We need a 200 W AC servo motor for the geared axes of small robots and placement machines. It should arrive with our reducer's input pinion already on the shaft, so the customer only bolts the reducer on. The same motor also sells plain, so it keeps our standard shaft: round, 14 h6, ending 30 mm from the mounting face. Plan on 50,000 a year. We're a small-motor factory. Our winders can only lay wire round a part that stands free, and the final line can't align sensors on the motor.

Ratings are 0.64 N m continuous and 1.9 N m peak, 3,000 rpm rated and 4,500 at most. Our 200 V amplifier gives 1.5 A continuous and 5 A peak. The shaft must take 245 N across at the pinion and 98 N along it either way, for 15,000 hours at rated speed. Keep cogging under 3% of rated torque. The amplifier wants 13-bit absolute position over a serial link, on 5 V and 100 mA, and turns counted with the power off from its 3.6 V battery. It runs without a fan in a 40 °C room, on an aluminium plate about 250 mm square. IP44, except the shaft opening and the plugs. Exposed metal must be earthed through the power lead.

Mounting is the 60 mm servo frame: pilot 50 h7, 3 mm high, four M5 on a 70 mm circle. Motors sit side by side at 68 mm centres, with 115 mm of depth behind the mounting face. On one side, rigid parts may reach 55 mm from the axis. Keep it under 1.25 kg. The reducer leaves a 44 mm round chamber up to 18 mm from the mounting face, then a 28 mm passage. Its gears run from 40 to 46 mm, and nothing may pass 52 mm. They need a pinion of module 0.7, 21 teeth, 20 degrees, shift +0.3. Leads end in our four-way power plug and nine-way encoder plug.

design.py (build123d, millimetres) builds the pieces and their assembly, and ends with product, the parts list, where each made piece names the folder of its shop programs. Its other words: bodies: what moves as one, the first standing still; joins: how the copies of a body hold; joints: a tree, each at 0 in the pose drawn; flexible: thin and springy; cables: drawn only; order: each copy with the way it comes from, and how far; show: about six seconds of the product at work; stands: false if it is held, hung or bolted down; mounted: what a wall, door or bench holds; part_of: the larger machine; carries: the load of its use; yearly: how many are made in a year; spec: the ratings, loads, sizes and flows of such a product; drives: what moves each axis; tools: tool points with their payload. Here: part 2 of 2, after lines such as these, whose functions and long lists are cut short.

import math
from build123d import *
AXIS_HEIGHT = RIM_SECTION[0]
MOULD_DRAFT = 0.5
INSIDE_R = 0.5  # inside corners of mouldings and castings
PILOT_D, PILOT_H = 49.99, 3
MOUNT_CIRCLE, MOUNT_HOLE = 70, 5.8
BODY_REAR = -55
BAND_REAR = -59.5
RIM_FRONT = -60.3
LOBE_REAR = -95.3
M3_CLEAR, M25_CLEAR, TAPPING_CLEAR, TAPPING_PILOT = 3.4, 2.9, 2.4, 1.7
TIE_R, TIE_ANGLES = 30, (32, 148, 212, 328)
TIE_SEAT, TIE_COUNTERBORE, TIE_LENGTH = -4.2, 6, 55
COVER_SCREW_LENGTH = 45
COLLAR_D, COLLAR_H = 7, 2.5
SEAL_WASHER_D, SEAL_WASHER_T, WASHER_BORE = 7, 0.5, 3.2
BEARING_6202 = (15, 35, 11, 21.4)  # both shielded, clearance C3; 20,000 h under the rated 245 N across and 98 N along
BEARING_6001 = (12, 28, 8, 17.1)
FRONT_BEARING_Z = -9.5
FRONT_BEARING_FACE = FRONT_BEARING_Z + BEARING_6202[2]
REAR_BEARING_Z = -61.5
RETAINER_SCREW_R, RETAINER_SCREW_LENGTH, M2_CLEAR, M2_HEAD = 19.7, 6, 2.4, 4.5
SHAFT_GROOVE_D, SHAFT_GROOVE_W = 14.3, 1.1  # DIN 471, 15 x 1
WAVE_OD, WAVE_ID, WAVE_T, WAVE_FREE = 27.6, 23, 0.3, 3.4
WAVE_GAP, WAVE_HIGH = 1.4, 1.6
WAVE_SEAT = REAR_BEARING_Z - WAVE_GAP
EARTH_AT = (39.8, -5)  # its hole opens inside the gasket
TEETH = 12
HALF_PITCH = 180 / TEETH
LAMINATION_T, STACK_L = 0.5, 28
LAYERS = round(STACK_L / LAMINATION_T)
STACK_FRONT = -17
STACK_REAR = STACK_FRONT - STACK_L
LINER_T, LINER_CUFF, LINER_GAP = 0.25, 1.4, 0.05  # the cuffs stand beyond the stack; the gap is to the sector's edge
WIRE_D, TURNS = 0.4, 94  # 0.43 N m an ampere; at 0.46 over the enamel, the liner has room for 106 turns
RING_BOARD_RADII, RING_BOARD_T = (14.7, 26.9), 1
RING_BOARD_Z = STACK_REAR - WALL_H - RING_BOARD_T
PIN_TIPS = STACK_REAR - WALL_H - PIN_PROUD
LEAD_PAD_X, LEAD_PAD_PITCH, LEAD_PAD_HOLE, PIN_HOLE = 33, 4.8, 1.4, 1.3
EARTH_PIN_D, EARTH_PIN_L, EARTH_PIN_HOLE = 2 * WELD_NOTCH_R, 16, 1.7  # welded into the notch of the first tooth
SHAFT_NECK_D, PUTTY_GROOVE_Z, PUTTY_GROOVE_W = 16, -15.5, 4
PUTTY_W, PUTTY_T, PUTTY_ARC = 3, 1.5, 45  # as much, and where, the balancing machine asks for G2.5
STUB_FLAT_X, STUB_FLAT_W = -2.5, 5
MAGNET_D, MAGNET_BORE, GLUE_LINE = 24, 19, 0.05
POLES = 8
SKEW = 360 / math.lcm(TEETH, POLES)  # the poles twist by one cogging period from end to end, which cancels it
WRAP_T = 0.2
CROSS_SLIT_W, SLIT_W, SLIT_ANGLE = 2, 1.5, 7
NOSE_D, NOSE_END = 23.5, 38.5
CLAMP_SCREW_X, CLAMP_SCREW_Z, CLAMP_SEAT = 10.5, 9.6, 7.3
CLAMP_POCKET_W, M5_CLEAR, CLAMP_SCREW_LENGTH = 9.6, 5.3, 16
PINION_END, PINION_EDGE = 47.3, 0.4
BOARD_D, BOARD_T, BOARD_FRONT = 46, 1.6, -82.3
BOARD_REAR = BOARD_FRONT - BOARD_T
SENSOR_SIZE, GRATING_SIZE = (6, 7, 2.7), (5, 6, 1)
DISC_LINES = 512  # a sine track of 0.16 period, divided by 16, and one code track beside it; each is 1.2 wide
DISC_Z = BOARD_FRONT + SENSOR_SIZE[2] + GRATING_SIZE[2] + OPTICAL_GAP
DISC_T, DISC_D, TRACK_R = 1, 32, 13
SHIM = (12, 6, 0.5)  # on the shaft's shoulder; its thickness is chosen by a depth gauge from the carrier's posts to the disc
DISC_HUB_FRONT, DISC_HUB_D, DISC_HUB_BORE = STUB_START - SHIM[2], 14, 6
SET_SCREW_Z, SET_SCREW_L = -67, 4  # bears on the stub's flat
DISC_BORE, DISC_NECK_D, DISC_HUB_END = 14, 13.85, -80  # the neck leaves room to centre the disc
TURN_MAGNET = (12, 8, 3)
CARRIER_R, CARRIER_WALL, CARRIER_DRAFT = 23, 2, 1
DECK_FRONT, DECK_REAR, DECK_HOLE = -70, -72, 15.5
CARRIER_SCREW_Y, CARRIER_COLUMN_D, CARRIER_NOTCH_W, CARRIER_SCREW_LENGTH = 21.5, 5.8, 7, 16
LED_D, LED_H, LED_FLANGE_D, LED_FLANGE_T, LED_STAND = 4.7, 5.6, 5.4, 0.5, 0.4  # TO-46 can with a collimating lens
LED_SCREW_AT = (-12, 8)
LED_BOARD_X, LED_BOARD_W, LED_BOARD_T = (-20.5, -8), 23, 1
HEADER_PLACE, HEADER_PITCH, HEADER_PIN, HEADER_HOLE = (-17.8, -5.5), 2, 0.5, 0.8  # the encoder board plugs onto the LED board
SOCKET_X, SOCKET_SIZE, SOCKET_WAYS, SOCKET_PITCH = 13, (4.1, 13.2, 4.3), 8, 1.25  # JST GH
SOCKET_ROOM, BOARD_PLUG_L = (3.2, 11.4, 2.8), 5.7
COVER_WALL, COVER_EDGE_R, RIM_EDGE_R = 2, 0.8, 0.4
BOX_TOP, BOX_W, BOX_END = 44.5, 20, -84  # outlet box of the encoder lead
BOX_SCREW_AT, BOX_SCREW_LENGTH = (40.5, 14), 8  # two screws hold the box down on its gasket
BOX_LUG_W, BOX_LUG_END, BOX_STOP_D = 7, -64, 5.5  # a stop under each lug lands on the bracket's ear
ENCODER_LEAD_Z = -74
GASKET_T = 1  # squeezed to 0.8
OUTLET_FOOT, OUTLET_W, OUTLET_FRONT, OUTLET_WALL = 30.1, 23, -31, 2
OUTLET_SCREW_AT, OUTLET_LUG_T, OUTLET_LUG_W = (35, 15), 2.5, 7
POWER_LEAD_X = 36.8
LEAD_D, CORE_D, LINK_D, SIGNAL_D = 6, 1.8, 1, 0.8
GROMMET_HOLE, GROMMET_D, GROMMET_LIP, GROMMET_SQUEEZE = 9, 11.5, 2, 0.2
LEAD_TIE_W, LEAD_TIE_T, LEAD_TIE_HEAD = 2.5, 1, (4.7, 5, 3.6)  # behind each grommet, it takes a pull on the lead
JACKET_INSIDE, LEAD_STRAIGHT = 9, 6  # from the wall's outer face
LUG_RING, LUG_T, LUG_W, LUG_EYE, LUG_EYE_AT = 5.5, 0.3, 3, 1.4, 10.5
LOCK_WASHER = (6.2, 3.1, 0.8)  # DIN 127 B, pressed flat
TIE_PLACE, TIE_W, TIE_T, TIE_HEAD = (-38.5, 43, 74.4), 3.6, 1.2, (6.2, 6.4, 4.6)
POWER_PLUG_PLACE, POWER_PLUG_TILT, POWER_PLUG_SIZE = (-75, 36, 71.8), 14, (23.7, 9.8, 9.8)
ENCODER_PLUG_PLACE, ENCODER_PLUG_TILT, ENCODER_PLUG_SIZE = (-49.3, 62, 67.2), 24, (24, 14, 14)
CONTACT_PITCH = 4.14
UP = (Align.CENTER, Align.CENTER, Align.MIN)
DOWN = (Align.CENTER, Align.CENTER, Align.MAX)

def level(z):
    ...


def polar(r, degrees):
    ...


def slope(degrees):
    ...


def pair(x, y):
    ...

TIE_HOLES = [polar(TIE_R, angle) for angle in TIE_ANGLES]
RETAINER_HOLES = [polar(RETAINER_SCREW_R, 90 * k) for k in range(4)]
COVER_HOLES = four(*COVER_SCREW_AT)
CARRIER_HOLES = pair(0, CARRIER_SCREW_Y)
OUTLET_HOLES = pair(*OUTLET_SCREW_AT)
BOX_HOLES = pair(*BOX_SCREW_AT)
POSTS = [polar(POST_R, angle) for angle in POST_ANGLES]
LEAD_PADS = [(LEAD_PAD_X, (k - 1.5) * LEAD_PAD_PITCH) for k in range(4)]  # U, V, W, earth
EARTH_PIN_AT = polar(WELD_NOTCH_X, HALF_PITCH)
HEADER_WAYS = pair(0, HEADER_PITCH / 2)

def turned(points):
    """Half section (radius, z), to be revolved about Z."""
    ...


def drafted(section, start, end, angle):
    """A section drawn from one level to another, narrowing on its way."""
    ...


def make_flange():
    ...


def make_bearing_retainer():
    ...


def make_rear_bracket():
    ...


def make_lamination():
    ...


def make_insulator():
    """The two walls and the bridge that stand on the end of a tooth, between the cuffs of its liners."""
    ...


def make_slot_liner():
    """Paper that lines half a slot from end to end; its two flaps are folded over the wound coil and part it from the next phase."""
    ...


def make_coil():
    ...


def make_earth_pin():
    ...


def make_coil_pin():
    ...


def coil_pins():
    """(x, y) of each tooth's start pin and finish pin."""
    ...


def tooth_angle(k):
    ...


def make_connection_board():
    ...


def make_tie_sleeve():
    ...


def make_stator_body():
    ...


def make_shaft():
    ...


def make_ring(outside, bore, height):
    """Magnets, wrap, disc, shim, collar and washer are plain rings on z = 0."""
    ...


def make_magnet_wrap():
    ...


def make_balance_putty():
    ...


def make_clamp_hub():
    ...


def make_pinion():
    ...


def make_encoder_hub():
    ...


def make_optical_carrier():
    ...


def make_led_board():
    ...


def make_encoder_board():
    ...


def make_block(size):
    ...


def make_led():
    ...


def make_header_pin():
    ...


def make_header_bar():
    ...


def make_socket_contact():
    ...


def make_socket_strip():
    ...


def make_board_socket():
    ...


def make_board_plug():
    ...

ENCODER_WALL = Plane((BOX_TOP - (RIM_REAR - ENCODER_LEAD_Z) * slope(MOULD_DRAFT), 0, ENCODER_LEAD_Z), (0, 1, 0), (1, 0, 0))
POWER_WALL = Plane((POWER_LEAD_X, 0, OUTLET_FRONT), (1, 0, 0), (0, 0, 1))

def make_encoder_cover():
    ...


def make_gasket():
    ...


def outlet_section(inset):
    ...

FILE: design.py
def make_power_outlet():
    with BuildPart() as outlet:
        add(drafted(outlet_section(0), BODY_REAR, OUTLET_FRONT, MOULD_DRAFT))
        fillet(outlet.faces().sort_by(Axis.Z)[-1].edges(), COVER_EDGE_R)
        with BuildSketch(level(BODY_REAR)):
            with Locations((OUTLET_SCREW_AT[0], 0)):
                SlotCenterToCenter(2 * OUTLET_SCREW_AT[1], OUTLET_LUG_W, rotation=90)
            with Locations(OUTLET_HOLES):
                Circle(M25_CLEAR / 2, mode=Mode.SUBTRACT)
        extrude(amount=OUTLET_LUG_T)
        add(drafted(outlet_section(OUTLET_WALL), BODY_REAR, OUTLET_FRONT - OUTLET_WALL, MOULD_DRAFT), mode=Mode.SUBTRACT)
        fillet(outlet.faces().filter_by(Plane.XY).sort_by(Axis.Z)[-2].edges(), INSIDE_R)
        split(bisect_by=Plane((OUTLET_FOOT, 0, BODY_REAR), z_dir=(1, 0, slope(MOULD_DRAFT))))  # open toward the body, and lying on it
        with Locations(POWER_WALL):
            Hole(GROMMET_HOLE / 2, OUTLET_WALL)
    return outlet.part


# ---------------------------------------------------------------- standard parts

def make_screw(d, length, head_d, head_h, key=None, point=0.12):
    """A pan head screw with a cross recess, or with key a socket cap screw."""
    with BuildPart() as screw:
        Cylinder(d / 2, length, align=DOWN)
        chamfer(screw.faces().sort_by(Axis.Z)[0].edges(), point * d)
        Cylinder(head_d / 2, head_h, align=UP)
        fillet(screw.faces().sort_by(Axis.Z)[-1].edges(), (0.1 if key else 0.55) * head_h)
        with BuildSketch(level(head_h)):
            if key:
                RegularPolygon(key / 2, 6, major_radius=False)
            else:
                Rectangle(0.5 * head_d, 0.12 * head_d)
                Rectangle(0.12 * head_d, 0.5 * head_d)
        extrude(amount=-0.55 * head_h, mode=Mode.SUBTRACT)
    return screw.part


def make_countersunk_screw(d, length, head_d, key):
    with BuildPart() as screw:
        Cylinder(d / 2, length, align=DOWN)
        chamfer(screw.faces().sort_by(Axis.Z)[0].edges(), 0.1 * d)
        Cone(d / 2, head_d / 2, (head_d - d) / 2, align=DOWN)
        with BuildSketch():
            RegularPolygon(key / 2, 6, major_radius=False)
        extrude(amount=-0.4 * d, mode=Mode.SUBTRACT)
    return screw.part


def make_set_screw(d, length, key):
    with BuildPart() as screw:
        Cylinder(d / 2, length, align=DOWN)
        chamfer(screw.faces().sort_by(Axis.Z)[0].edges(), 0.12 * d)
        with BuildSketch():
            RegularPolygon(key / 2, 6, major_radius=False)
        extrude(amount=-key, mode=Mode.SUBTRACT)
    return screw.part


def make_inner_ring(bearing):
    bore, _, width, shoulder = bearing
    with BuildPart() as ring:
        add(make_ring(shoulder, bore, width))
        chamfer(ring.edges().filter_by(GeomType.CIRCLE).sort_by(SortBy.RADIUS)[:2], 0.3)
    return ring.part


def make_outer_ring(bearing):
    """The outer ring with its shields, which stand 0.3 back."""
    _, outside, width, shoulder = bearing
    r, lip, shield = outside / 2, outside / 2 - 2.2, shoulder / 2 + 0.05
    with BuildPart() as ring:
        revolve(turned([(shield, 0.3), (lip, 0.3), (lip, 0), (r - 0.3, 0), (r, 0.3), (r, width - 0.3), (r - 0.3, width), (lip, width),
                        (lip, width - 0.3), (shield, width - 0.3)]), Axis.Z)
    return ring.part


def make_shaft_circlip(t=1, lug=3.6, back=2.2, hole=1.7, wide=3.4, gap=3.3):
    inner, across = SHAFT_GROOVE_D / 2, (gap + wide) / 2
    with BuildPart() as ring:
        with BuildSketch() as flat:
            with Locations((0, 0.2 * back)):
                Circle(inner + 0.8 * back)
            with Locations((-across, -0.6 * inner), (across, -0.6 * inner)):
                Rectangle(wide, inner + lug, align=(Align.CENTER, Align.MAX))
            Circle(inner + lug, mode=Mode.INTERSECT)
            Circle(inner, mode=Mode.SUBTRACT)
            Rectangle(gap, inner + 2 * lug, align=(Align.CENTER, Align.MAX), mode=Mode.SUBTRACT)
            fillet(flat.vertices(), 0.15 * back)
            down = math.sqrt((inner + lug - hole) ** 2 - across**2)
            with Locations((-across, -down), (across, -down)):
                Circle(hole / 2, mode=Mode.SUBTRACT)
        extrude(amount=t)
    return ring.part


def make_wave_washer():
    wave = (WAVE_HIGH - WAVE_T) / 2
    rims = [Edge.make_spline([(*polar(d / 2, a), wave + wave * math.cos(math.radians(3 * a))) for a in range(0, 360, 10)], periodic=True)
            for d in (WAVE_ID, WAVE_OD)]
    with BuildPart() as washer:
        extrude(Face.make_surface_from_curves(*rims), amount=WAVE_T, dir=(0, 0, 1))
    return washer.part


def make_earth_lug():
    with BuildPart() as lug:
        with BuildSketch():
            Circle(LUG_RING / 2)
            with Locations((LUG_EYE_AT / 2, 0)):
                SlotCenterToCenter(LUG_EYE_AT, LUG_W)
            Circle(WASHER_BORE / 2, mode=Mode.SUBTRACT)
            with Locations((LUG_EYE_AT, 0)):
                Circle(LUG_EYE / 2, mode=Mode.SUBTRACT)
        extrude(amount=LUG_T)
    return lug.part


def make_lock_washer():
    with BuildPart() as washer:
        add(make_ring(*LOCK_WASHER))
        Box(LOCK_WASHER[0], 0.4, LOCK_WASHER[0], align=(Align.MIN, Align.CENTER, Align.CENTER), mode=Mode.SUBTRACT)
    return washer.part


def make_grommet():
    """Stretched over its lead, which presses it into the wall's hole."""
    with BuildPart() as grommet:
        with Locations((0, 0, 0), (0, 0, -COVER_WALL - GROMMET_LIP)):
            Cylinder(GROMMET_D / 2, GROMMET_LIP, align=UP)
        fillet(grommet.edges(), 0.3 * GROMMET_LIP)
        Cylinder(GROMMET_HOLE / 2 + GROMMET_SQUEEZE, COVER_WALL, align=DOWN)
        Hole(LEAD_D / 2)
    return grommet.part


def make_lead_plug(size, rows):
    """A free-hanging plug along X: the lead enters at x = 0, the contacts open at the far end, a latch stands on top."""
    length, width, height = size
    with BuildPart() as plug:
        Box(*size, align=(Align.MIN, Align.CENTER, Align.CENTER))
        fillet(plug.edges().filter_by(Axis.X), 0.6)
        with BuildSketch(Plane.YZ.offset(length)):
            with GridLocations(CONTACT_PITCH, CONTACT_PITCH, rows, rows):
                Circle(1.6)
        extrude(amount=-length / 2, mode=Mode.SUBTRACT)
        if rows == 2:
            with BuildSketch(Plane.XZ.offset(-2)):
                Polygon((0, height / 2), (7.5, height / 2), (7.5, height / 2 + 1.4), (1.6, height / 2 + 1.4), (1.4, height / 2 + 4.5),
                        (0.4, height / 2 + 4.5), align=None)
            extrude(amount=4)
    return plug.part


def make_cable_tie():
    """Closed round two leads that lie side by side along X; the head hangs below."""
    with BuildPart() as tie:
        with BuildSketch(Plane.YZ):
            SlotCenterToCenter(LEAD_D, LEAD_D + 2 * TIE_T)
            SlotCenterToCenter(LEAD_D, LEAD_D, mode=Mode.SUBTRACT)
        extrude(amount=TIE_W / 2, both=True)
        with Locations((0, LEAD_D / 2, -LEAD_D / 2)):
            Box(*TIE_HEAD, align=DOWN)
    return tie.part


def make_lead_tie():
    """Closed round a lead that runs along Z; its head stands against the grommet at z = 0."""
    with BuildPart() as tie:
        with Locations((0, 0, -LEAD_TIE_HEAD[0] / 2)):
            Cylinder(LEAD_D / 2 + LEAD_TIE_T, LEAD_TIE_W)
            with Locations(Location((0, LEAD_D / 2, 0), (0, 90, 0))):
                Box(LEAD_TIE_HEAD[0], LEAD_TIE_HEAD[2], LEAD_TIE_HEAD[1], align=(Align.CENTER, Align.MIN, Align.CENTER))
            Hole(LEAD_D / 2 - 0.1)  # it bites into the jacket
    return tie.part


# ---------------------------------------------------------------- assembly

MOTOR = Location(Plane((0, 0, AXIS_HEIGHT), (0, 1, 0), (1, 0, 0)))
HUB = MOTOR * Rot(0, 0, 180 - SLIT_ANGLE)
FLIP = Rot(180, 0, 0)
PUTTY_PLACES = ((PUTTY_GROOVE_Z, 270), (STACK_REAR - PUTTY_W, 0))  # z and angle: opposite the circlip's back and the hub screw


def at(z, xy=(0, 0), turn=0):
    return MOTOR * Location((*xy, z), (0, 0, turn))


if __name__ == "__main__":
    lamination, slot_liner, insulator, coil, coil_pin = make_lamination(), make_slot_liner(), make_insulator(), make_coil(), make_coil_pin()
    tie_sleeve, putty, grommet, lead_tie = make_tie_sleeve(), make_balance_putty(), make_grommet(), make_lead_tie()
    tie_screw, cover_screw = make_screw(3, TIE_LENGTH, 5.5, 3, key=2.5), make_screw(3, COVER_SCREW_LENGTH, 5.6, 2.4)
    carrier_screw, outlet_screw, box_screw = (make_screw(2.5, length, 5, 2.1) for length in (CARRIER_SCREW_LENGTH, 6, BOX_SCREW_LENGTH))
    board_screw, retainer_screw = make_screw(2.2, 6.5, 4.2, 1.8, point=0.3), make_countersunk_screw(2, RETAINER_SCREW_LENGTH, M2_HEAD, 1.3)
    screw_collar, seal_washer = make_ring(COLLAR_D, WASHER_BORE, COLLAR_H), make_ring(SEAL_WASHER_D, WASHER_BORE, SEAL_WASHER_T)
    header_pin, socket_contact = make_header_pin(), make_socket_contact()
    angles = [tooth_angle(k) for k in range(TEETH)]
    assembly = Compound(children=[
        MOTOR * make_flange(),  # Flange-1
        MOTOR * make_stator_body(),  # Stator body-1
        *[at(STACK_REAR + i * LAMINATION_T, turn=a) * lamination for a in angles for i in range(LAYERS)],  # Lamination
        *[at(STACK_REAR + STACK_L / 2, turn=a) * side * slot_liner for a in angles for side in (Location(), FLIP)],  # Slot liner
        *[place * insulator for a in angles for place in (at(STACK_FRONT, turn=a), at(STACK_REAR, turn=a) * FLIP)],  # Insulator
        *[at(STACK_REAR + STACK_L / 2, turn=a) * coil for a in angles],  # Coil
        *[at(PIN_TIPS, xy, angles[n // 2]) * coil_pin for n, xy in enumerate(coil_pins())],  # Coil pin
        at(PIN_TIPS, EARTH_PIN_AT) * make_earth_pin(),  # Earth pin-1
        at(RING_BOARD_Z) * make_connection_board(),  # Connection board-1
        *[at(BODY_REAR, turn=a) * tie_sleeve for a in TIE_ANGLES],  # Tie sleeve
        MOTOR * make_rear_bracket(),  # Rear bracket-1
        *[at(TIE_SEAT, xy) * tie_screw for xy in TIE_HOLES],  # Tie screw
        MOTOR * make_shaft(),  # Shaft-1
        at(STACK_REAR) * make_ring(MAGNET_D, MAGNET_BORE, STACK_L),  # Magnet-1
        at(STACK_REAR) * make_magnet_wrap(),  # Magnet wrap-1
        *[at(z, turn=a - PUTTY_ARC / 2) * putty for z, a in PUTTY_PLACES],  # Balance putty
        at(FRONT_BEARING_Z) * make_inner_ring(BEARING_6202),  # Front bearing inner ring-1
        at(FRONT_BEARING_Z) * make_outer_ring(BEARING_6202),  # Front bearing outer ring-1
        at(FRONT_BEARING_FACE) * make_bearing_retainer(),  # Bearing retainer-1
        *[at(PILOT_H, xy) * retainer_screw for xy in RETAINER_HOLES],  # Retainer screw
        at(FRONT_BEARING_FACE) * make_shaft_circlip(),  # Shaft circlip-1
        at(REAR_BEARING_Z) * make_inner_ring(BEARING_6001),  # Rear bearing inner ring-1
        at(REAR_BEARING_Z) * make_outer_ring(BEARING_6001),  # Rear bearing outer ring-1
        at(WAVE_SEAT) * make_wave_washer(),  # Wave washer-1
        HUB * make_clamp_hub(),  # Clamp hub-1
        HUB * Location((CLAMP_SCREW_X, -CLAMP_SEAT, CLAMP_SCREW_Z), (90, 0, 0)) * make_screw(5, CLAMP_SCREW_LENGTH, 8.5, 5, key=4),  # Clamp screw-1
        MOTOR * make_pinion(),  # Pinion-1
        MOTOR * make_optical_carrier(),  # Optical carrier-1
        *[at(DECK_REAR, xy) * FLIP * carrier_screw for xy in CARRIER_HOLES],  # Carrier screw
        at(DECK_FRONT + LED_BOARD_T) * FLIP * make_led_board(),  # LED board-1
        at(DECK_FRONT - LED_STAND, (-TRACK_R, 0)) * FLIP * make_led(),  # LED-1
        at(DECK_FRONT, HEADER_PLACE) * FLIP * make_header_bar(),  # Lamp header bar-1
        *[at(DECK_FRONT, HEADER_PLACE) * Pos(xy) * FLIP * header_pin for xy in HEADER_WAYS],  # Lamp header pin
        *[at(DECK_FRONT + LED_BOARD_T, xy) * board_screw for xy in pair(*LED_SCREW_AT)],  # Board screw
        at(DISC_HUB_FRONT) * make_ring(*SHIM),  # Shim-1
        MOTOR * make_encoder_hub(),  # Encoder hub-1
        at(DISC_Z) * make_ring(DISC_D, DISC_BORE, DISC_T),  # Code disc-1
        at(DISC_HUB_END) * make_ring(*TURN_MAGNET),  # Turn magnet-1
        at(SET_SCREW_Z, (STUB_FLAT_X - SET_SCREW_L, 0)) * Rot(0, -90, 0) * make_set_screw(3, SET_SCREW_L, 1.5),  # Hub screw-1
        at(BOARD_FRONT) * FLIP * make_encoder_board(),  # Encoder board-1
        at(BOARD_FRONT, (-TRACK_R, 0)) * make_block(SENSOR_SIZE),  # Photodiode array-1
        at(BOARD_FRONT + SENSOR_SIZE[2], (-TRACK_R, 0)) * make_block(GRATING_SIZE),  # Grating-1
        at(BOARD_FRONT, HEADER_PLACE) * make_socket_strip(),  # Lamp socket strip-1
        *[at(BOARD_FRONT, HEADER_PLACE) * Pos(xy) * socket_contact for xy in HEADER_WAYS],  # Lamp socket contact
        at(BOARD_REAR, (SOCKET_X, 0)) * FLIP * make_board_socket(),  # Board socket-1
        at(BOARD_REAR - SOCKET_SIZE[2] / 2, (SOCKET_X + SOCKET_SIZE[0] / 2 - SOCKET_ROOM[0], 0)) * FLIP * make_board_plug(),  # Board plug-1
        *[at(BOARD_REAR, xy) * FLIP * board_screw for xy in POSTS],  # Board screw
        at((BAND_REAR + RIM_FRONT - GASKET_T) / 2) * make_gasket(),  # Gasket-1
        MOTOR * make_encoder_cover(),  # Encoder cover-1
        *[at(LOBE_REAR, xy) * FLIP * seal_washer for xy in COVER_HOLES],  # Sealing washer
        *[at(LOBE_REAR - SEAL_WASHER_T, xy) * FLIP * screw_collar for xy in COVER_HOLES],  # Screw collar
        *[at(LOBE_REAR - SEAL_WASHER_T - COLLAR_H, xy) * FLIP * cover_screw for xy in COVER_HOLES],  # Cover screw
        *[at(BOX_LUG_END, xy) * FLIP * box_screw for xy in BOX_HOLES],  # Box screw
        at(BODY_REAR, EARTH_AT, 90) * make_earth_lug(),  # Earth lug-1
        at(BODY_REAR + LUG_T, EARTH_AT) * make_lock_washer(),  # Lock washer-1
        at(BODY_REAR + LUG_T + LOCK_WASHER[2], EARTH_AT) * make_screw(3, 5, 5.6, 2.4),  # Earth screw-1
        MOTOR * make_power_outlet(),  # Power outlet-1
        *[at(BODY_REAR + OUTLET_LUG_T, xy) * outlet_screw for xy in OUTLET_HOLES],  # Outlet screw
        *[MOTOR * Location(wall) * grommet for wall in (POWER_WALL, ENCODER_WALL)],  # Grommet
        *[MOTOR * Location(wall.offset(-COVER_WALL - GROMMET_LIP)) * lead_tie for wall in (POWER_WALL, ENCODER_WALL)],  # Lead tie
        Location(POWER_PLUG_PLACE, (0, -POWER_PLUG_TILT, 180)) * make_lead_plug(POWER_PLUG_SIZE, 2),  # Power plug-1
        Location(ENCODER_PLUG_PLACE, (0, ENCODER_PLUG_TILT, 180)) * make_lead_plug(ENCODER_PLUG_SIZE, 3),  # Encoder plug-1
        Pos(TIE_PLACE) * make_cable_tie(),  # Cable tie-1
    ])


# ---------------------------------------------------------------- product

def names(piece, count, first=1):
    return [f"{piece}-{k}" for k in range(first, first + count)]


def via(point, way):
    """A place on a lead and its heading, given in the motor's coordinates."""
    return ["frame", [point[2], point[0], point[1] + AXIS_HEIGHT], [way[2], way[0], way[1]]]


def put(copies, way=None, travel=15, **more):
    step = {"put": [copies] if isinstance(copies, str) else copies, **more}
    return {**step, "from": way, "travel": travel} if way else step


def radial(degrees):
    return [0, *polar(1, degrees)]


def stack(k):
    return names("Lamination", LAYERS, k * LAYERS + 1)


def tooth_steps(k):
    # the die stacks the sheets and drops them as one interlocked tooth; they are listed singly
    return [put(stack(k)[0]), *[put(sheet, FRONT, 2) for sheet in stack(k)[1:]],
            put(f"Slot liner-{2 * k + 1}", radial(tooth_angle(k) + 90)), put(f"Slot liner-{2 * k + 2}", radial(tooth_angle(k) - 90)),
            put(f"Insulator-{2 * k + 1}", FRONT), put(f"Insulator-{2 * k + 2}", REAR),
            put(names("Coil pin", 2, 2 * k + 1), REAR, 8), put(f"Coil-{k + 1}", in_place="wound")]


def tooth_joins(k):
    sheets, coil_name = stack(k), f"Coil-{k + 1}"
    insulation, pins = names("Insulator", 2, 2 * k + 1) + names("Slot liner", 2, 2 * k + 1), names("Coil pin", 2, 2 * k + 1)
    return [*[[a, b, "weld"] for a, b in zip(sheets, sheets[1:])],  # one laser seam down the notch
            [sheets[LAYERS // 2], stack((k + 1) % TEETH)[LAYERS // 2], "weld"],  # laser seam to the next tooth
            *[[coil_name, held, "tie"] for held in insulation],
            *[[pin, other, how] for pin in pins for other, how in ((f"Insulator-{2 * k + 2}", "press"), (coil_name, "solder"), ("Connection board-1", "solder"))],
            *[["Stator body-1", held, "overmould"] for held in (*sheets, coil_name, *insulation, *pins)]]


FRONT, REAR = [1, 0, 0], [-1, 0, 0]
FRONT_BEARING, REAR_BEARING = (["Front bearing inner ring-1", "Front bearing outer ring-1"], ["Rear bearing inner ring-1", "Rear bearing outer ring-1"])
HEADER_NAME, SOCKET_NAME = "stacking pin header 1x2, 2 mm pitch, 11 mm high, 2 A", "pin header, female 1x2, 2 mm pitch, 4.3 mm high, 2 A"
LAMP_HEADER, LAMP_SOCKET = (["Lamp header bar-1", *names("Lamp header pin", 2)], ["Lamp socket strip-1", *names("Lamp socket contact", 2)])
PINION_MIDDLE = [(NOSE_END + PINION_END) / 2, 0, AXIS_HEIGHT]
EARTH_EYE = (EARTH_AT[0], EARTH_AT[1] + LUG_EYE_AT, BODY_REAR + LUG_T)
SLEEVE_START, SLEEVE_WAY = [-47, 34, 69.9], [-1, 0, 0.15]  # the white marker sleeve behind the power plug
POWER_PLUG_WAY = [-math.cos(math.radians(POWER_PLUG_TILT)), 0, -math.sin(math.radians(POWER_PLUG_TILT))]
ENCODER_PLUG_WAY = [-math.cos(math.radians(ENCODER_PLUG_TILT)), 0, math.sin(math.radians(ENCODER_PLUG_TILT))]
SIGNAL_COLOURS = ("blue", "purple", "green", "yellow", "orange", "red", "black", "grey")  # MR, MRR, MD, MDR, BAT, P5, LG, shield

# Electrics. The amplifier, with its breaker, overload trip, emergency stop, contactor and dynamic brake, stands in a cabinet and is left out.
#   Motor rail: three phases, 200 V PWM, 1.5 A rated and 5 A peak, from the amplifier by the power plug and lead (4 x 0.75 mm2)
#     to the connection board; U red, V white, W black; four coils in series a phase, 4.1 ohm, in star. Each coil side lies in a closed liner.
#     At rated load 45 W of heat leave by the resin and the four tie sleeves to the flange; on a 250 mm plate in a 40 C room
#     the winding stays under 130 C, the rear bracket under 110 C and the encoder board under 75 C.
#   Earth: green-yellow core to its own lug, lock washer and screw on the rear bracket. The tie sleeves, clamped between bare turned faces,
#     carry it on to the flange; a link from the lug, a track of the connection board and the earth pin carry it to the stator core.
#   Encoder rail P5: 5 V, 100 mA at most, from the amplifier by the encoder plug and lead to the board socket; it feeds the logic,
#, by the lamp socket and header, the LED board (15 mA). The controller stores the disc's angle to phase U,
#     measured on the finished motor, and reports its own temperature, on which the amplifier trips.
#   Back-up rail BAT: 3.6 V, 20 uA, from the amplifier's battery by the same lead, for the turn counter.
#   Position goes out on two RS-422 pairs in that lead. There is no brake, fan or stop button on the motor.
cables = [
    {"d": LEAD_D, "finish": "black rubber", "through": [
        via((POWER_LEAD_X, 0, OUTLET_FRONT - JACKET_INSIDE), (0, 0, 1)), via((POWER_LEAD_X, 0, OUTLET_FRONT + LEAD_STRAIGHT), (0, 0, 1)),
        ["frame", [-6, 41, 48], [0.1, 0.1, 1]], ["frame", [TIE_PLACE[0], TIE_PLACE[1] - LEAD_D / 2, TIE_PLACE[2]], [-1, 0, 0]],
        ["frame", [-66, 53, 45], [0.1, 1, -1]], ["frame", [-40, 61, 20], [1, 0, 0]], ["frame", [-15, 47, 45], [0, -0.8, 1]],
        ["frame", SLEEVE_START, SLEEVE_WAY]]},
    {"d": LEAD_D + 0.6, "finish": "white plastic", "through": [["frame", SLEEVE_START, SLEEVE_WAY], ["frame", list(POWER_PLUG_PLACE), POWER_PLUG_WAY]]},
    *[{"d": CORE_D, "finish": f"{colour} plastic", "through": [
        via((POWER_LEAD_X + dx, dy, OUTLET_FRONT - JACKET_INSIDE), (0, 0, -1)), via((*pad, RING_BOARD_Z + RING_BOARD_T), (0, 0, -1))]}
      for colour, pad, (dx, dy) in zip(("red", "white", "black"), LEAD_PADS, (polar(CORE_D * 0.75, a) for a in (290, 200, 110)))],
    {"d": CORE_D, "finish": "green plastic", "through": [
        via((POWER_LEAD_X + CORE_D * 0.7, CORE_D / 4, OUTLET_FRONT - JACKET_INSIDE), (0, 0, -1)), via(EARTH_EYE, (0, 0, -1))]},
    {"d": LINK_D, "finish": "tinned", "through": [
        via((*LEAD_PADS[3], RING_BOARD_Z + RING_BOARD_T), (0, 0, 1)),
        via(((LEAD_PAD_X + EARTH_AT[0]) / 2, LEAD_PADS[3][1], RING_BOARD_Z + 4.5), (1, 0, 0)), via(EARTH_EYE, (0, 0, -1))]},
    {"d": LEAD_D, "finish": "black rubber", "through": [
        via((BOX_TOP - JACKET_INSIDE, 0, ENCODER_LEAD_Z), (1, 0, 0)), via((BOX_TOP + LEAD_STRAIGHT, 0, ENCODER_LEAD_Z), (1, 0, 0)),
        ["frame", [-49, 71, 28], [1, -0.1, 0]], ["frame", [-20, 57, 52], [-0.2, -0.6, 1]],
        ["frame", [TIE_PLACE[0], TIE_PLACE[1] + LEAD_D / 2, TIE_PLACE[2]], [-1, 0, 0.35]], ["frame", [-49.3, 46, 76.3], [-1, 0, 0]],
        ["frame", [-75, 55, 54], [0, 0.7, -1]], ["frame", [-53, 79, 24], [1, 0.2, 0]], ["frame", [-31, 73, 45], [0, -0.5, 1]],
        ["frame", list(ENCODER_PLUG_PLACE), ENCODER_PLUG_WAY]]},
    *[{"d": SIGNAL_D, "finish": f"{colour} plastic", "through": [
        via((BOX_TOP - JACKET_INSIDE, y * 0.45, ENCODER_LEAD_Z + (-1) ** k * 0.8), (-1, 0, 0)), via((CARRIER_R + 2.3, y * 0.8, BOARD_FRONT + 1), (0, 0, -1)),
        via((SOCKET_X + SOCKET_SIZE[0] / 2 - SOCKET_ROOM[0] + BOARD_PLUG_L, y, BOARD_REAR - SOCKET_SIZE[2] / 2), (-1, 0, 0))]}
      for k, colour in enumerate(SIGNAL_COLOURS) for y in [((SOCKET_WAYS - 1) / 2 - k) * SOCKET_PITCH]],
]

product = {
    "name": "200 W AC servo motor with reducer input pinion",
    "yearly": 50000,
    "pieces": {
        "Flange": {"folder": "flange", "material": "aluminium A380", "finish": "cast aluminium"},
        # mineral-filled polyester of class F and 1 W/m K
        "Stator body": {"folder": "stator_body", "material": "BMC", "finish": "#151513 plastic"},
        "Lamination": {"folder": "lamination", "material": "electrical steel M400-50A", "finish": "steel"},
        "Slot liner": {"bought": f"aramid slot insulation paper {LINER_T} mm on the roll, class H", "material": "aramid paper", "finish": "#e8dfc0 plastic", "grams": 0.18},
        "Insulator": {"folder": "insulator", "material": "PPS-GF40", "finish": "#c9b48a plastic"},
        "Coil": {"bought": f"enamelled copper winding wire {WIRE_D} mm, grade 2, class H, {TURNS} turns", "material": "copper", "finish": "copper", "grams": 8.7},
        "Coil pin": {"bought": "square terminal pin 0.8 x 0.8 x 5, tinned brass", "material": "brass", "finish": "tinned", "grams": 0.03},
        "Earth pin": {"bought": f"round terminal pin {EARTH_PIN_D} x {EARTH_PIN_L}, tinned steel", "material": "steel", "finish": "tinned", "grams": 0.22},
        "Tie sleeve": {"folder": "tie_sleeve", "material": "aluminium 6063-T6", "finish": "aluminium"},
        "Connection board": {"folder": "connection_board", "material": "FR4", "finish": "green"},
        "Rear bracket": {"folder": "rear_bracket", "material": "aluminium A380", "finish": "#101012 paint"},
        "Tie screw": {"bought": f"ISO4762 M3x{TIE_LENGTH}", "finish": "blackened steel"},
        "Shaft": {"folder": "shaft", "material": "steel C45", "finish": "bright steel"},
        "Magnet": {"bought": f"neodymium ring magnet N42SH, {MAGNET_D} x {MAGNET_BORE} x {STACK_L}, radially oriented, {POLES} poles skewed {SKEW:.0f} degrees",
                   "material": "neodymium magnet", "finish": "nickel", "grams": 35.5},
        "Magnet wrap": {"bought": f"glass banding tape {WRAP_T} mm with epoxy resin", "material": "glass fibre tape", "finish": "#d8cf9a plastic", "grams": 0.81},
        "Balance putty": {"bought": "epoxy balancing putty", "material": "epoxy", "finish": "#4a6fa5 plastic", "grams": 0.05},
        "Front bearing inner ring": {"bought": "BEARING 6202"},
        "Front bearing outer ring": {"bought": "BEARING 6202"},
        "Rear bearing inner ring": {"bought": "BEARING 6001"},
        "Rear bearing outer ring": {"bought": "BEARING 6001"},
        "Bearing retainer": {"folder": "bearing_retainer", "material": "steel DC01", "finish": "zinc steel"},
        "Retainer screw": {"bought": f"ISO10642 M2x{RETAINER_SCREW_LENGTH}"},
        "Shaft circlip": {"bought": "shaft circlip DIN 471 15 x 1, groove 14.3 x 1.1", "material": "spring steel", "finish": "blackened spring steel", "grams": 0.718},
        "Wave washer": {"bought": f"wave spring washer for bearing 6001, {WAVE_OD} x {WAVE_ID} x {WAVE_T}, free height {WAVE_FREE}, 40 N",
                        "material": "spring steel", "finish": "bright steel", "grams": 0.431, "flexible": True},
        "Clamp hub": {"folder": "clamp_hub", "material": "alloy steel 42CrMo4", "finish": "bright steel"},
        "Clamp screw": {"bought": f"ISO4762 M5x{CLAMP_SCREW_LENGTH}", "finish": "blackened steel"},
        "Pinion": {"folder": "pinion", "material": "case-hardening steel 16MnCr5", "finish": "blackened steel"},
        "Optical carrier": {"folder": "optical_carrier", "material": "PPS-GF40", "finish": "black plastic"},
        "Carrier screw": {"bought": f"ISO7045 M2.5x{CARRIER_SCREW_LENGTH}"},
        "LED board": {"folder": "led_board", "material": "FR4", "finish": "green"},
        "LED": {"bought": "infrared point-source LED in a TO-46 can with collimating lens, 850 nm, 20 mA", "material": "steel and glass", "finish": "gold", "grams": 0.3},
        "Lamp header bar": {"bought": HEADER_NAME, "material": "pbt, glass-filled", "finish": "black plastic", "grams": 0.02},
        "Lamp header pin": {"bought": HEADER_NAME, "material": "brass, gold flash", "finish": "gold", "grams": 0.028},
        "Lamp socket strip": {"bought": SOCKET_NAME, "material": "pbt, glass-filled", "finish": "black plastic", "grams": 0.04},
        "Lamp socket contact": {"bought": SOCKET_NAME, "material": "phosphor bronze, gold flash", "finish": "gold", "grams": 0.03},
        "Board screw": {"bought": "TAPPING 2.2x6.5"},
        "Shim": {"bought": "shim ring 6 x 12 x 0.5, steel, DIN 988", "material": "steel", "finish": "bright steel", "grams": 0.333},
        "Encoder hub": {"folder": "encoder_hub", "material": "aluminium 6061-T6", "finish": "aluminium"},
        "Code disc": {"bought": f"chrome-on-glass code disc 32 x 14 x 1, {DISC_LINES} lines and an absolute code track", "material": "glass", "finish": "clear", "grams": 1.6},
        "Turn magnet": {"bought": "ring magnet 12 x 8 x 3, magnetised across, neodymium N35SH, 150 C", "material": "neodymium magnet", "finish": "nickel", "grams": 1.41},
        "Hub screw": {"bought": f"ISO4026 M3x{SET_SCREW_L}", "finish": "blackened steel"},
        "Encoder board": {"folder": "encoder_board", "material": "FR4", "finish": "green"},
        "Photodiode array": {"bought": "photodiode array chip with interpolator, 13 bit, 5 V 15 mA", "material": "ceramic", "finish": "gold", "grams": 0.3},
        "Grating": {"bought": "chrome-on-glass index grating 5 x 6 x 1", "material": "glass", "finish": "clear", "grams": 0.08},
        "Board socket": {"bought": "JST GH side-entry socket, 8 way, 1 A", "material": "PA9T", "finish": "white plastic", "grams": 0.3},
        "Board plug": {"bought": "JST GH plug, 8 way, 1 A", "material": "PBT", "finish": "white plastic", "grams": 0.2},
        "Gasket": {"folder": "gasket", "material": "silicone", "finish": "black rubber"},
        "Encoder cover": {"folder": "encoder_cover", "material": "PC V0", "finish": "#0b0b0c plastic"},
        "Sealing washer": {"bought": "sealing washer M3, 3.2 x 7 x 0.5, black nylon", "material": "PA6", "finish": "black plastic", "grams": 0.02},
        "Screw collar": {"bought": f"round spacer M3 x {COLLAR_H}, outside {COLLAR_D}, nickel-plated brass", "material": "brass", "finish": "nickel", "grams": 0.65},
        "Cover screw": {"bought": f"pan head screw JIS B 1111 M3 x {COVER_SCREW_LENGTH}", "material": "steel", "finish": "blackened steel", "grams": 2.4,
                        "threads": [{"male": True, "d": 3, "pitch": 0.5, "from": [0, 0, 0], "to": [0, 0, -COVER_SCREW_LENGTH]}]},
        "Box screw": {"bought": f"ISO7045 M2.5x{BOX_SCREW_LENGTH}", "finish": "blackened steel"},
        "Earth lug": {"bought": "solder tag M3, straight", "material": "brass, tinned", "finish": "tinned", "grams": 0.105},
        "Lock washer": {"bought": "spring lock washer M3, DIN 127 B, 3.1 x 6.2 x 0.8", "material": "spring steel", "finish": "zinc steel", "grams": 0.13},
        "Earth screw": {"bought": "ISO7045 M3x5"},
        "Power outlet": {"folder": "power_outlet", "material": "PBT-GF30 V0", "finish": "black plastic"},
        "Outlet screw": {"bought": "ISO7045 M2.5x6", "finish": "blackened steel"},
        "Grommet": {"bought": "rubber grommet for a 9 mm hole, 9 x 5.5, 2 mm panel", "material": "rubber EPDM", "finish": "black rubber", "grams": 0.44, "flexible": True},
        "Lead tie": {"bought": "cable tie 2.5 x 100, nylon, 80 N", "material": "pa66", "finish": "natural white nylon", "grams": 0.15, "flexible": True},
        "Power plug": {"bought": "Mini Universal MATE-N-LOK plug, 4 way, 600 V 9 A", "material": "pa66", "finish": "#f3eee2 plastic", "grams": 3},
        "Encoder plug": {"bought": "encoder plug with cable clamp, 9 way, 4.14 mm pitch", "material": "pa66", "finish": "black plastic", "grams": 6},
        "Cable tie": {"bought": "cable tie 3.6 x 140, nylon, 180 N", "material": "pa66", "finish": "black plastic", "grams": 0.35, "flexible": True},
    },
    "bodies": {
        "frame": ["Flange-1"],
        "rotor": ["Shaft-1", "Magnet-1", "Magnet wrap-1", *names("Balance putty", 2), FRONT_BEARING[0], REAR_BEARING[0], "Shaft circlip-1",
                  "Clamp hub-1", "Clamp screw-1", "Pinion-1", "Shim-1", "Encoder hub-1", "Code disc-1", "Turn magnet-1", "Hub screw-1"],
    },
    "joins": [
        *[join for k in range(TEETH) for join in tooth_joins(k)],
        ["Earth pin-1", "Lamination-1", "weld"], ["Earth pin-1", "Connection board-1", "solder"],
        *[["Stator body-1", held, "overmould"] for held in ("Connection board-1", "Earth pin-1", *names("Tie sleeve", 4))],
        # the magnet sits on addition-cured silicone adhesive, cured at 120 C, which yields as the shaft grows and shrinks in it
        ["Magnet-1", "Shaft-1", "glue"], ["Magnet-1", "Magnet wrap-1", "glue"], *[[dab, "Shaft-1", "glue"] for dab in names("Balance putty", 2)],
        [FRONT_BEARING[0], "Shaft-1", "press"], [REAR_BEARING[0], "Shaft-1", "press"],
        ["Shaft circlip-1", "Shaft-1", "snap"],
        ["Clamp hub-1", "Shaft-1", "clamp"], ["Pinion-1", "Clamp hub-1", "press"],
        # before its glue sets, the disc is centred by its tracks, with the hub screwed on a mandrel of the stub's size
        ["Code disc-1", "Encoder hub-1", "glue"], ["Turn magnet-1", "Encoder hub-1", "glue"],
        ["LED-1", "LED board-1", "solder"], ["Photodiode array-1", "Encoder board-1", "solder"], ["Grating-1", "Photodiode array-1", "glue"],
        ["Board socket-1", "Encoder board-1", "solder"], *[[contact, "Encoder board-1", "solder"] for contact in LAMP_SOCKET[1:]],
        *[[pin, "LED board-1", "solder"] for pin in LAMP_HEADER[1:]],
        ["Board plug-1", "Board socket-1", "press"],  # its contacts grip and its latch catches
        ["Grommet-1", "Power outlet-1", "snap"], ["Grommet-2", "Encoder cover-1", "snap"],
        # a bead of silicone seals the outlet, and is cut to take it off
        ["Power outlet-1", "Stator body-1", "glue"], ["Power outlet-1", "Rear bracket-1", "glue"],
        # a dry patch of thread locker, which a key or driver undoes
        ["Clamp screw-1", "Clamp hub-1", "glue"], ["Hub screw-1", "Encoder hub-1", "glue"], *[[screw, "Flange-1", "glue"] for screw in names("Retainer screw", 4)],
        *[[screw, "Rear bracket-1", "glue"]
          for screw in (*names("Tie screw", 4), *names("Cover screw", 4), *names("Box screw", 2), *names("Carrier screw", 2), *names("Outlet screw", 2))],
    ],
    "joints": [{"name": "shaft", "type": "hinge", "on": "frame", "moves": "rotor", "at": [0, 0, AXIS_HEIGHT], "axis": FRONT}],
    # all twelve coils drive the magnet
    "drives": [{"joint": "shaft", "by": ["Coil-1", "Magnet-1"], "rated": 0.64, "peak": 1.9, "speed": 4500 * 6, "brake": False}],
    # a motor has no payload: this is its rated side load of 245 N
    "tools": [{"on": "Pinion-1", "at": PINION_MIDDLE, "payload_kg": 25}],
    "cables": cables,
    "order": [
        {"group": "stator", "steps": [
            *[step for k in range(TEETH) for step in ({"group": f"tooth {k + 1}", "steps": tooth_steps(k)}, put(f"@tooth {k + 1}", FRONT, 45))],
            put("Earth pin-1", radial(HALF_PITCH)), put("Connection board-1", REAR), put(names("Tie sleeve", 4), FRONT, 50),
            put("Stator body-1", REAR, 50)]},  # it is moulded round the core and comes from no side
        {"group": "rotor", "steps": [
            put("Shaft-1"), put("Magnet-1", REAR, 60), put("Magnet wrap-1", in_place="wound"),
            *[put(dab, radial(angle)) for dab, (_, angle) in zip(names("Balance putty", 2), PUTTY_PLACES)]]},  # balanced in two planes
        put("Flange-1"), put(FRONT_BEARING, FRONT, 20), put("Bearing retainer-1", FRONT), put(names("Retainer screw", 4), FRONT),
        put("@rotor", REAR, 50), put("Shaft circlip-1", FRONT, 35),
        put("@stator", REAR, 75), put(REAR_BEARING, REAR, 25),
        {"group": "bracket", "steps": [put("Rear bracket-1"), put("Wave washer-1", FRONT), put("Earth lug-1", FRONT),
                                       put("Lock washer-1", FRONT), put("Earth screw-1", FRONT)]},
        put("@bracket", REAR, 30), put(names("Tie screw", 4), FRONT, 65),
        {"group": "outlet", "steps": [put("Power outlet-1"), put("Grommet-1", FRONT), put("Lead tie-1", in_place="tied")]},
        put("@outlet", FRONT, 30), put(names("Outlet screw", 2), FRONT, 30),  # it slides along the soldered lead until the tie seats
        {"group": "carrier", "steps": [
            put("Optical carrier-1"), {"group": "lamp", "steps": [put("LED board-1"), put("LED-1", REAR), put(LAMP_HEADER, REAR)]},
            put("@lamp", FRONT, 25), put(names("Board screw", 2), FRONT)]},
        put("@carrier", REAR, 25), put(names("Carrier screw", 2), REAR, 30),
        {"group": "disc", "steps": [put("Encoder hub-1"), put("Code disc-1", REAR), put("Turn magnet-1", REAR)]},
        put("Shim-1", REAR, 25), put("@disc", REAR, 25), put("Hub screw-1", radial(180), 25),
        {"group": "board", "steps": [put("Encoder board-1"), put("Photodiode array-1", FRONT), put("Grating-1", FRONT), put(LAMP_SOCKET, FRONT),
                                     put("Board socket-1", REAR)]},
        put("@board", REAR), put(names("Board screw", 3, 3), REAR), put("Board plug-1", [0, 1, 0]),
        {"group": "cover", "steps": [put("Encoder cover-1"), put("Grommet-2", [0, 1, 0]), put("Lead tie-2", in_place="tied")]},
        put("Gasket-1", REAR, 35), put("@cover", REAR, 40), put(names("Box screw", 2), REAR, 25),  # both slide along the lead until its tie seats
        put(names("Sealing washer", 4), REAR), put(names("Screw collar", 4), REAR), put(names("Cover screw", 4), REAR, 50),
        {"group": "hub", "steps": [put("Clamp hub-1"), put("Pinion-1", FRONT)]},
        put("@hub", FRONT, 35), put("Clamp screw-1", radial(90 - SLIT_ANGLE), 25),
        put(["Power plug-1", "Encoder plug-1"], [0, 0, 1]),  # they come crimped on their leads
        put("Cable tie-1", in_place="tied"),
    ],
    "show": [{"move": {"shaft": 90}, "seconds": 0.8}, {"move": {"shaft": -90}, "seconds": 1}, {"move": {"shaft": 0}, "seconds": 0.7},
             {"move": {"shaft": 1080}, "seconds": 2.5, "steady": True}, {"move": {"shaft": 720}, "seconds": 1}],
    "carries": [{"on": ["Clamp hub-1"], "newtons": 245}, {"on": ["Pinion-1"], "newtons": 98, "way": REAR}],
    "stands": False,
    "mounted": ["Flange-1"],
    "part_of": "geared servo axis",
    "spec": {
        "grams": 1100,
        "volts": 200, "watts": 200, "ip": 44,
        "mates": [["Flange-1", f"PCD {MOUNT_CIRCLE}"]],
        "loads": [{"joint": "shaft", "newton_metres": 1.9}],
    },
}
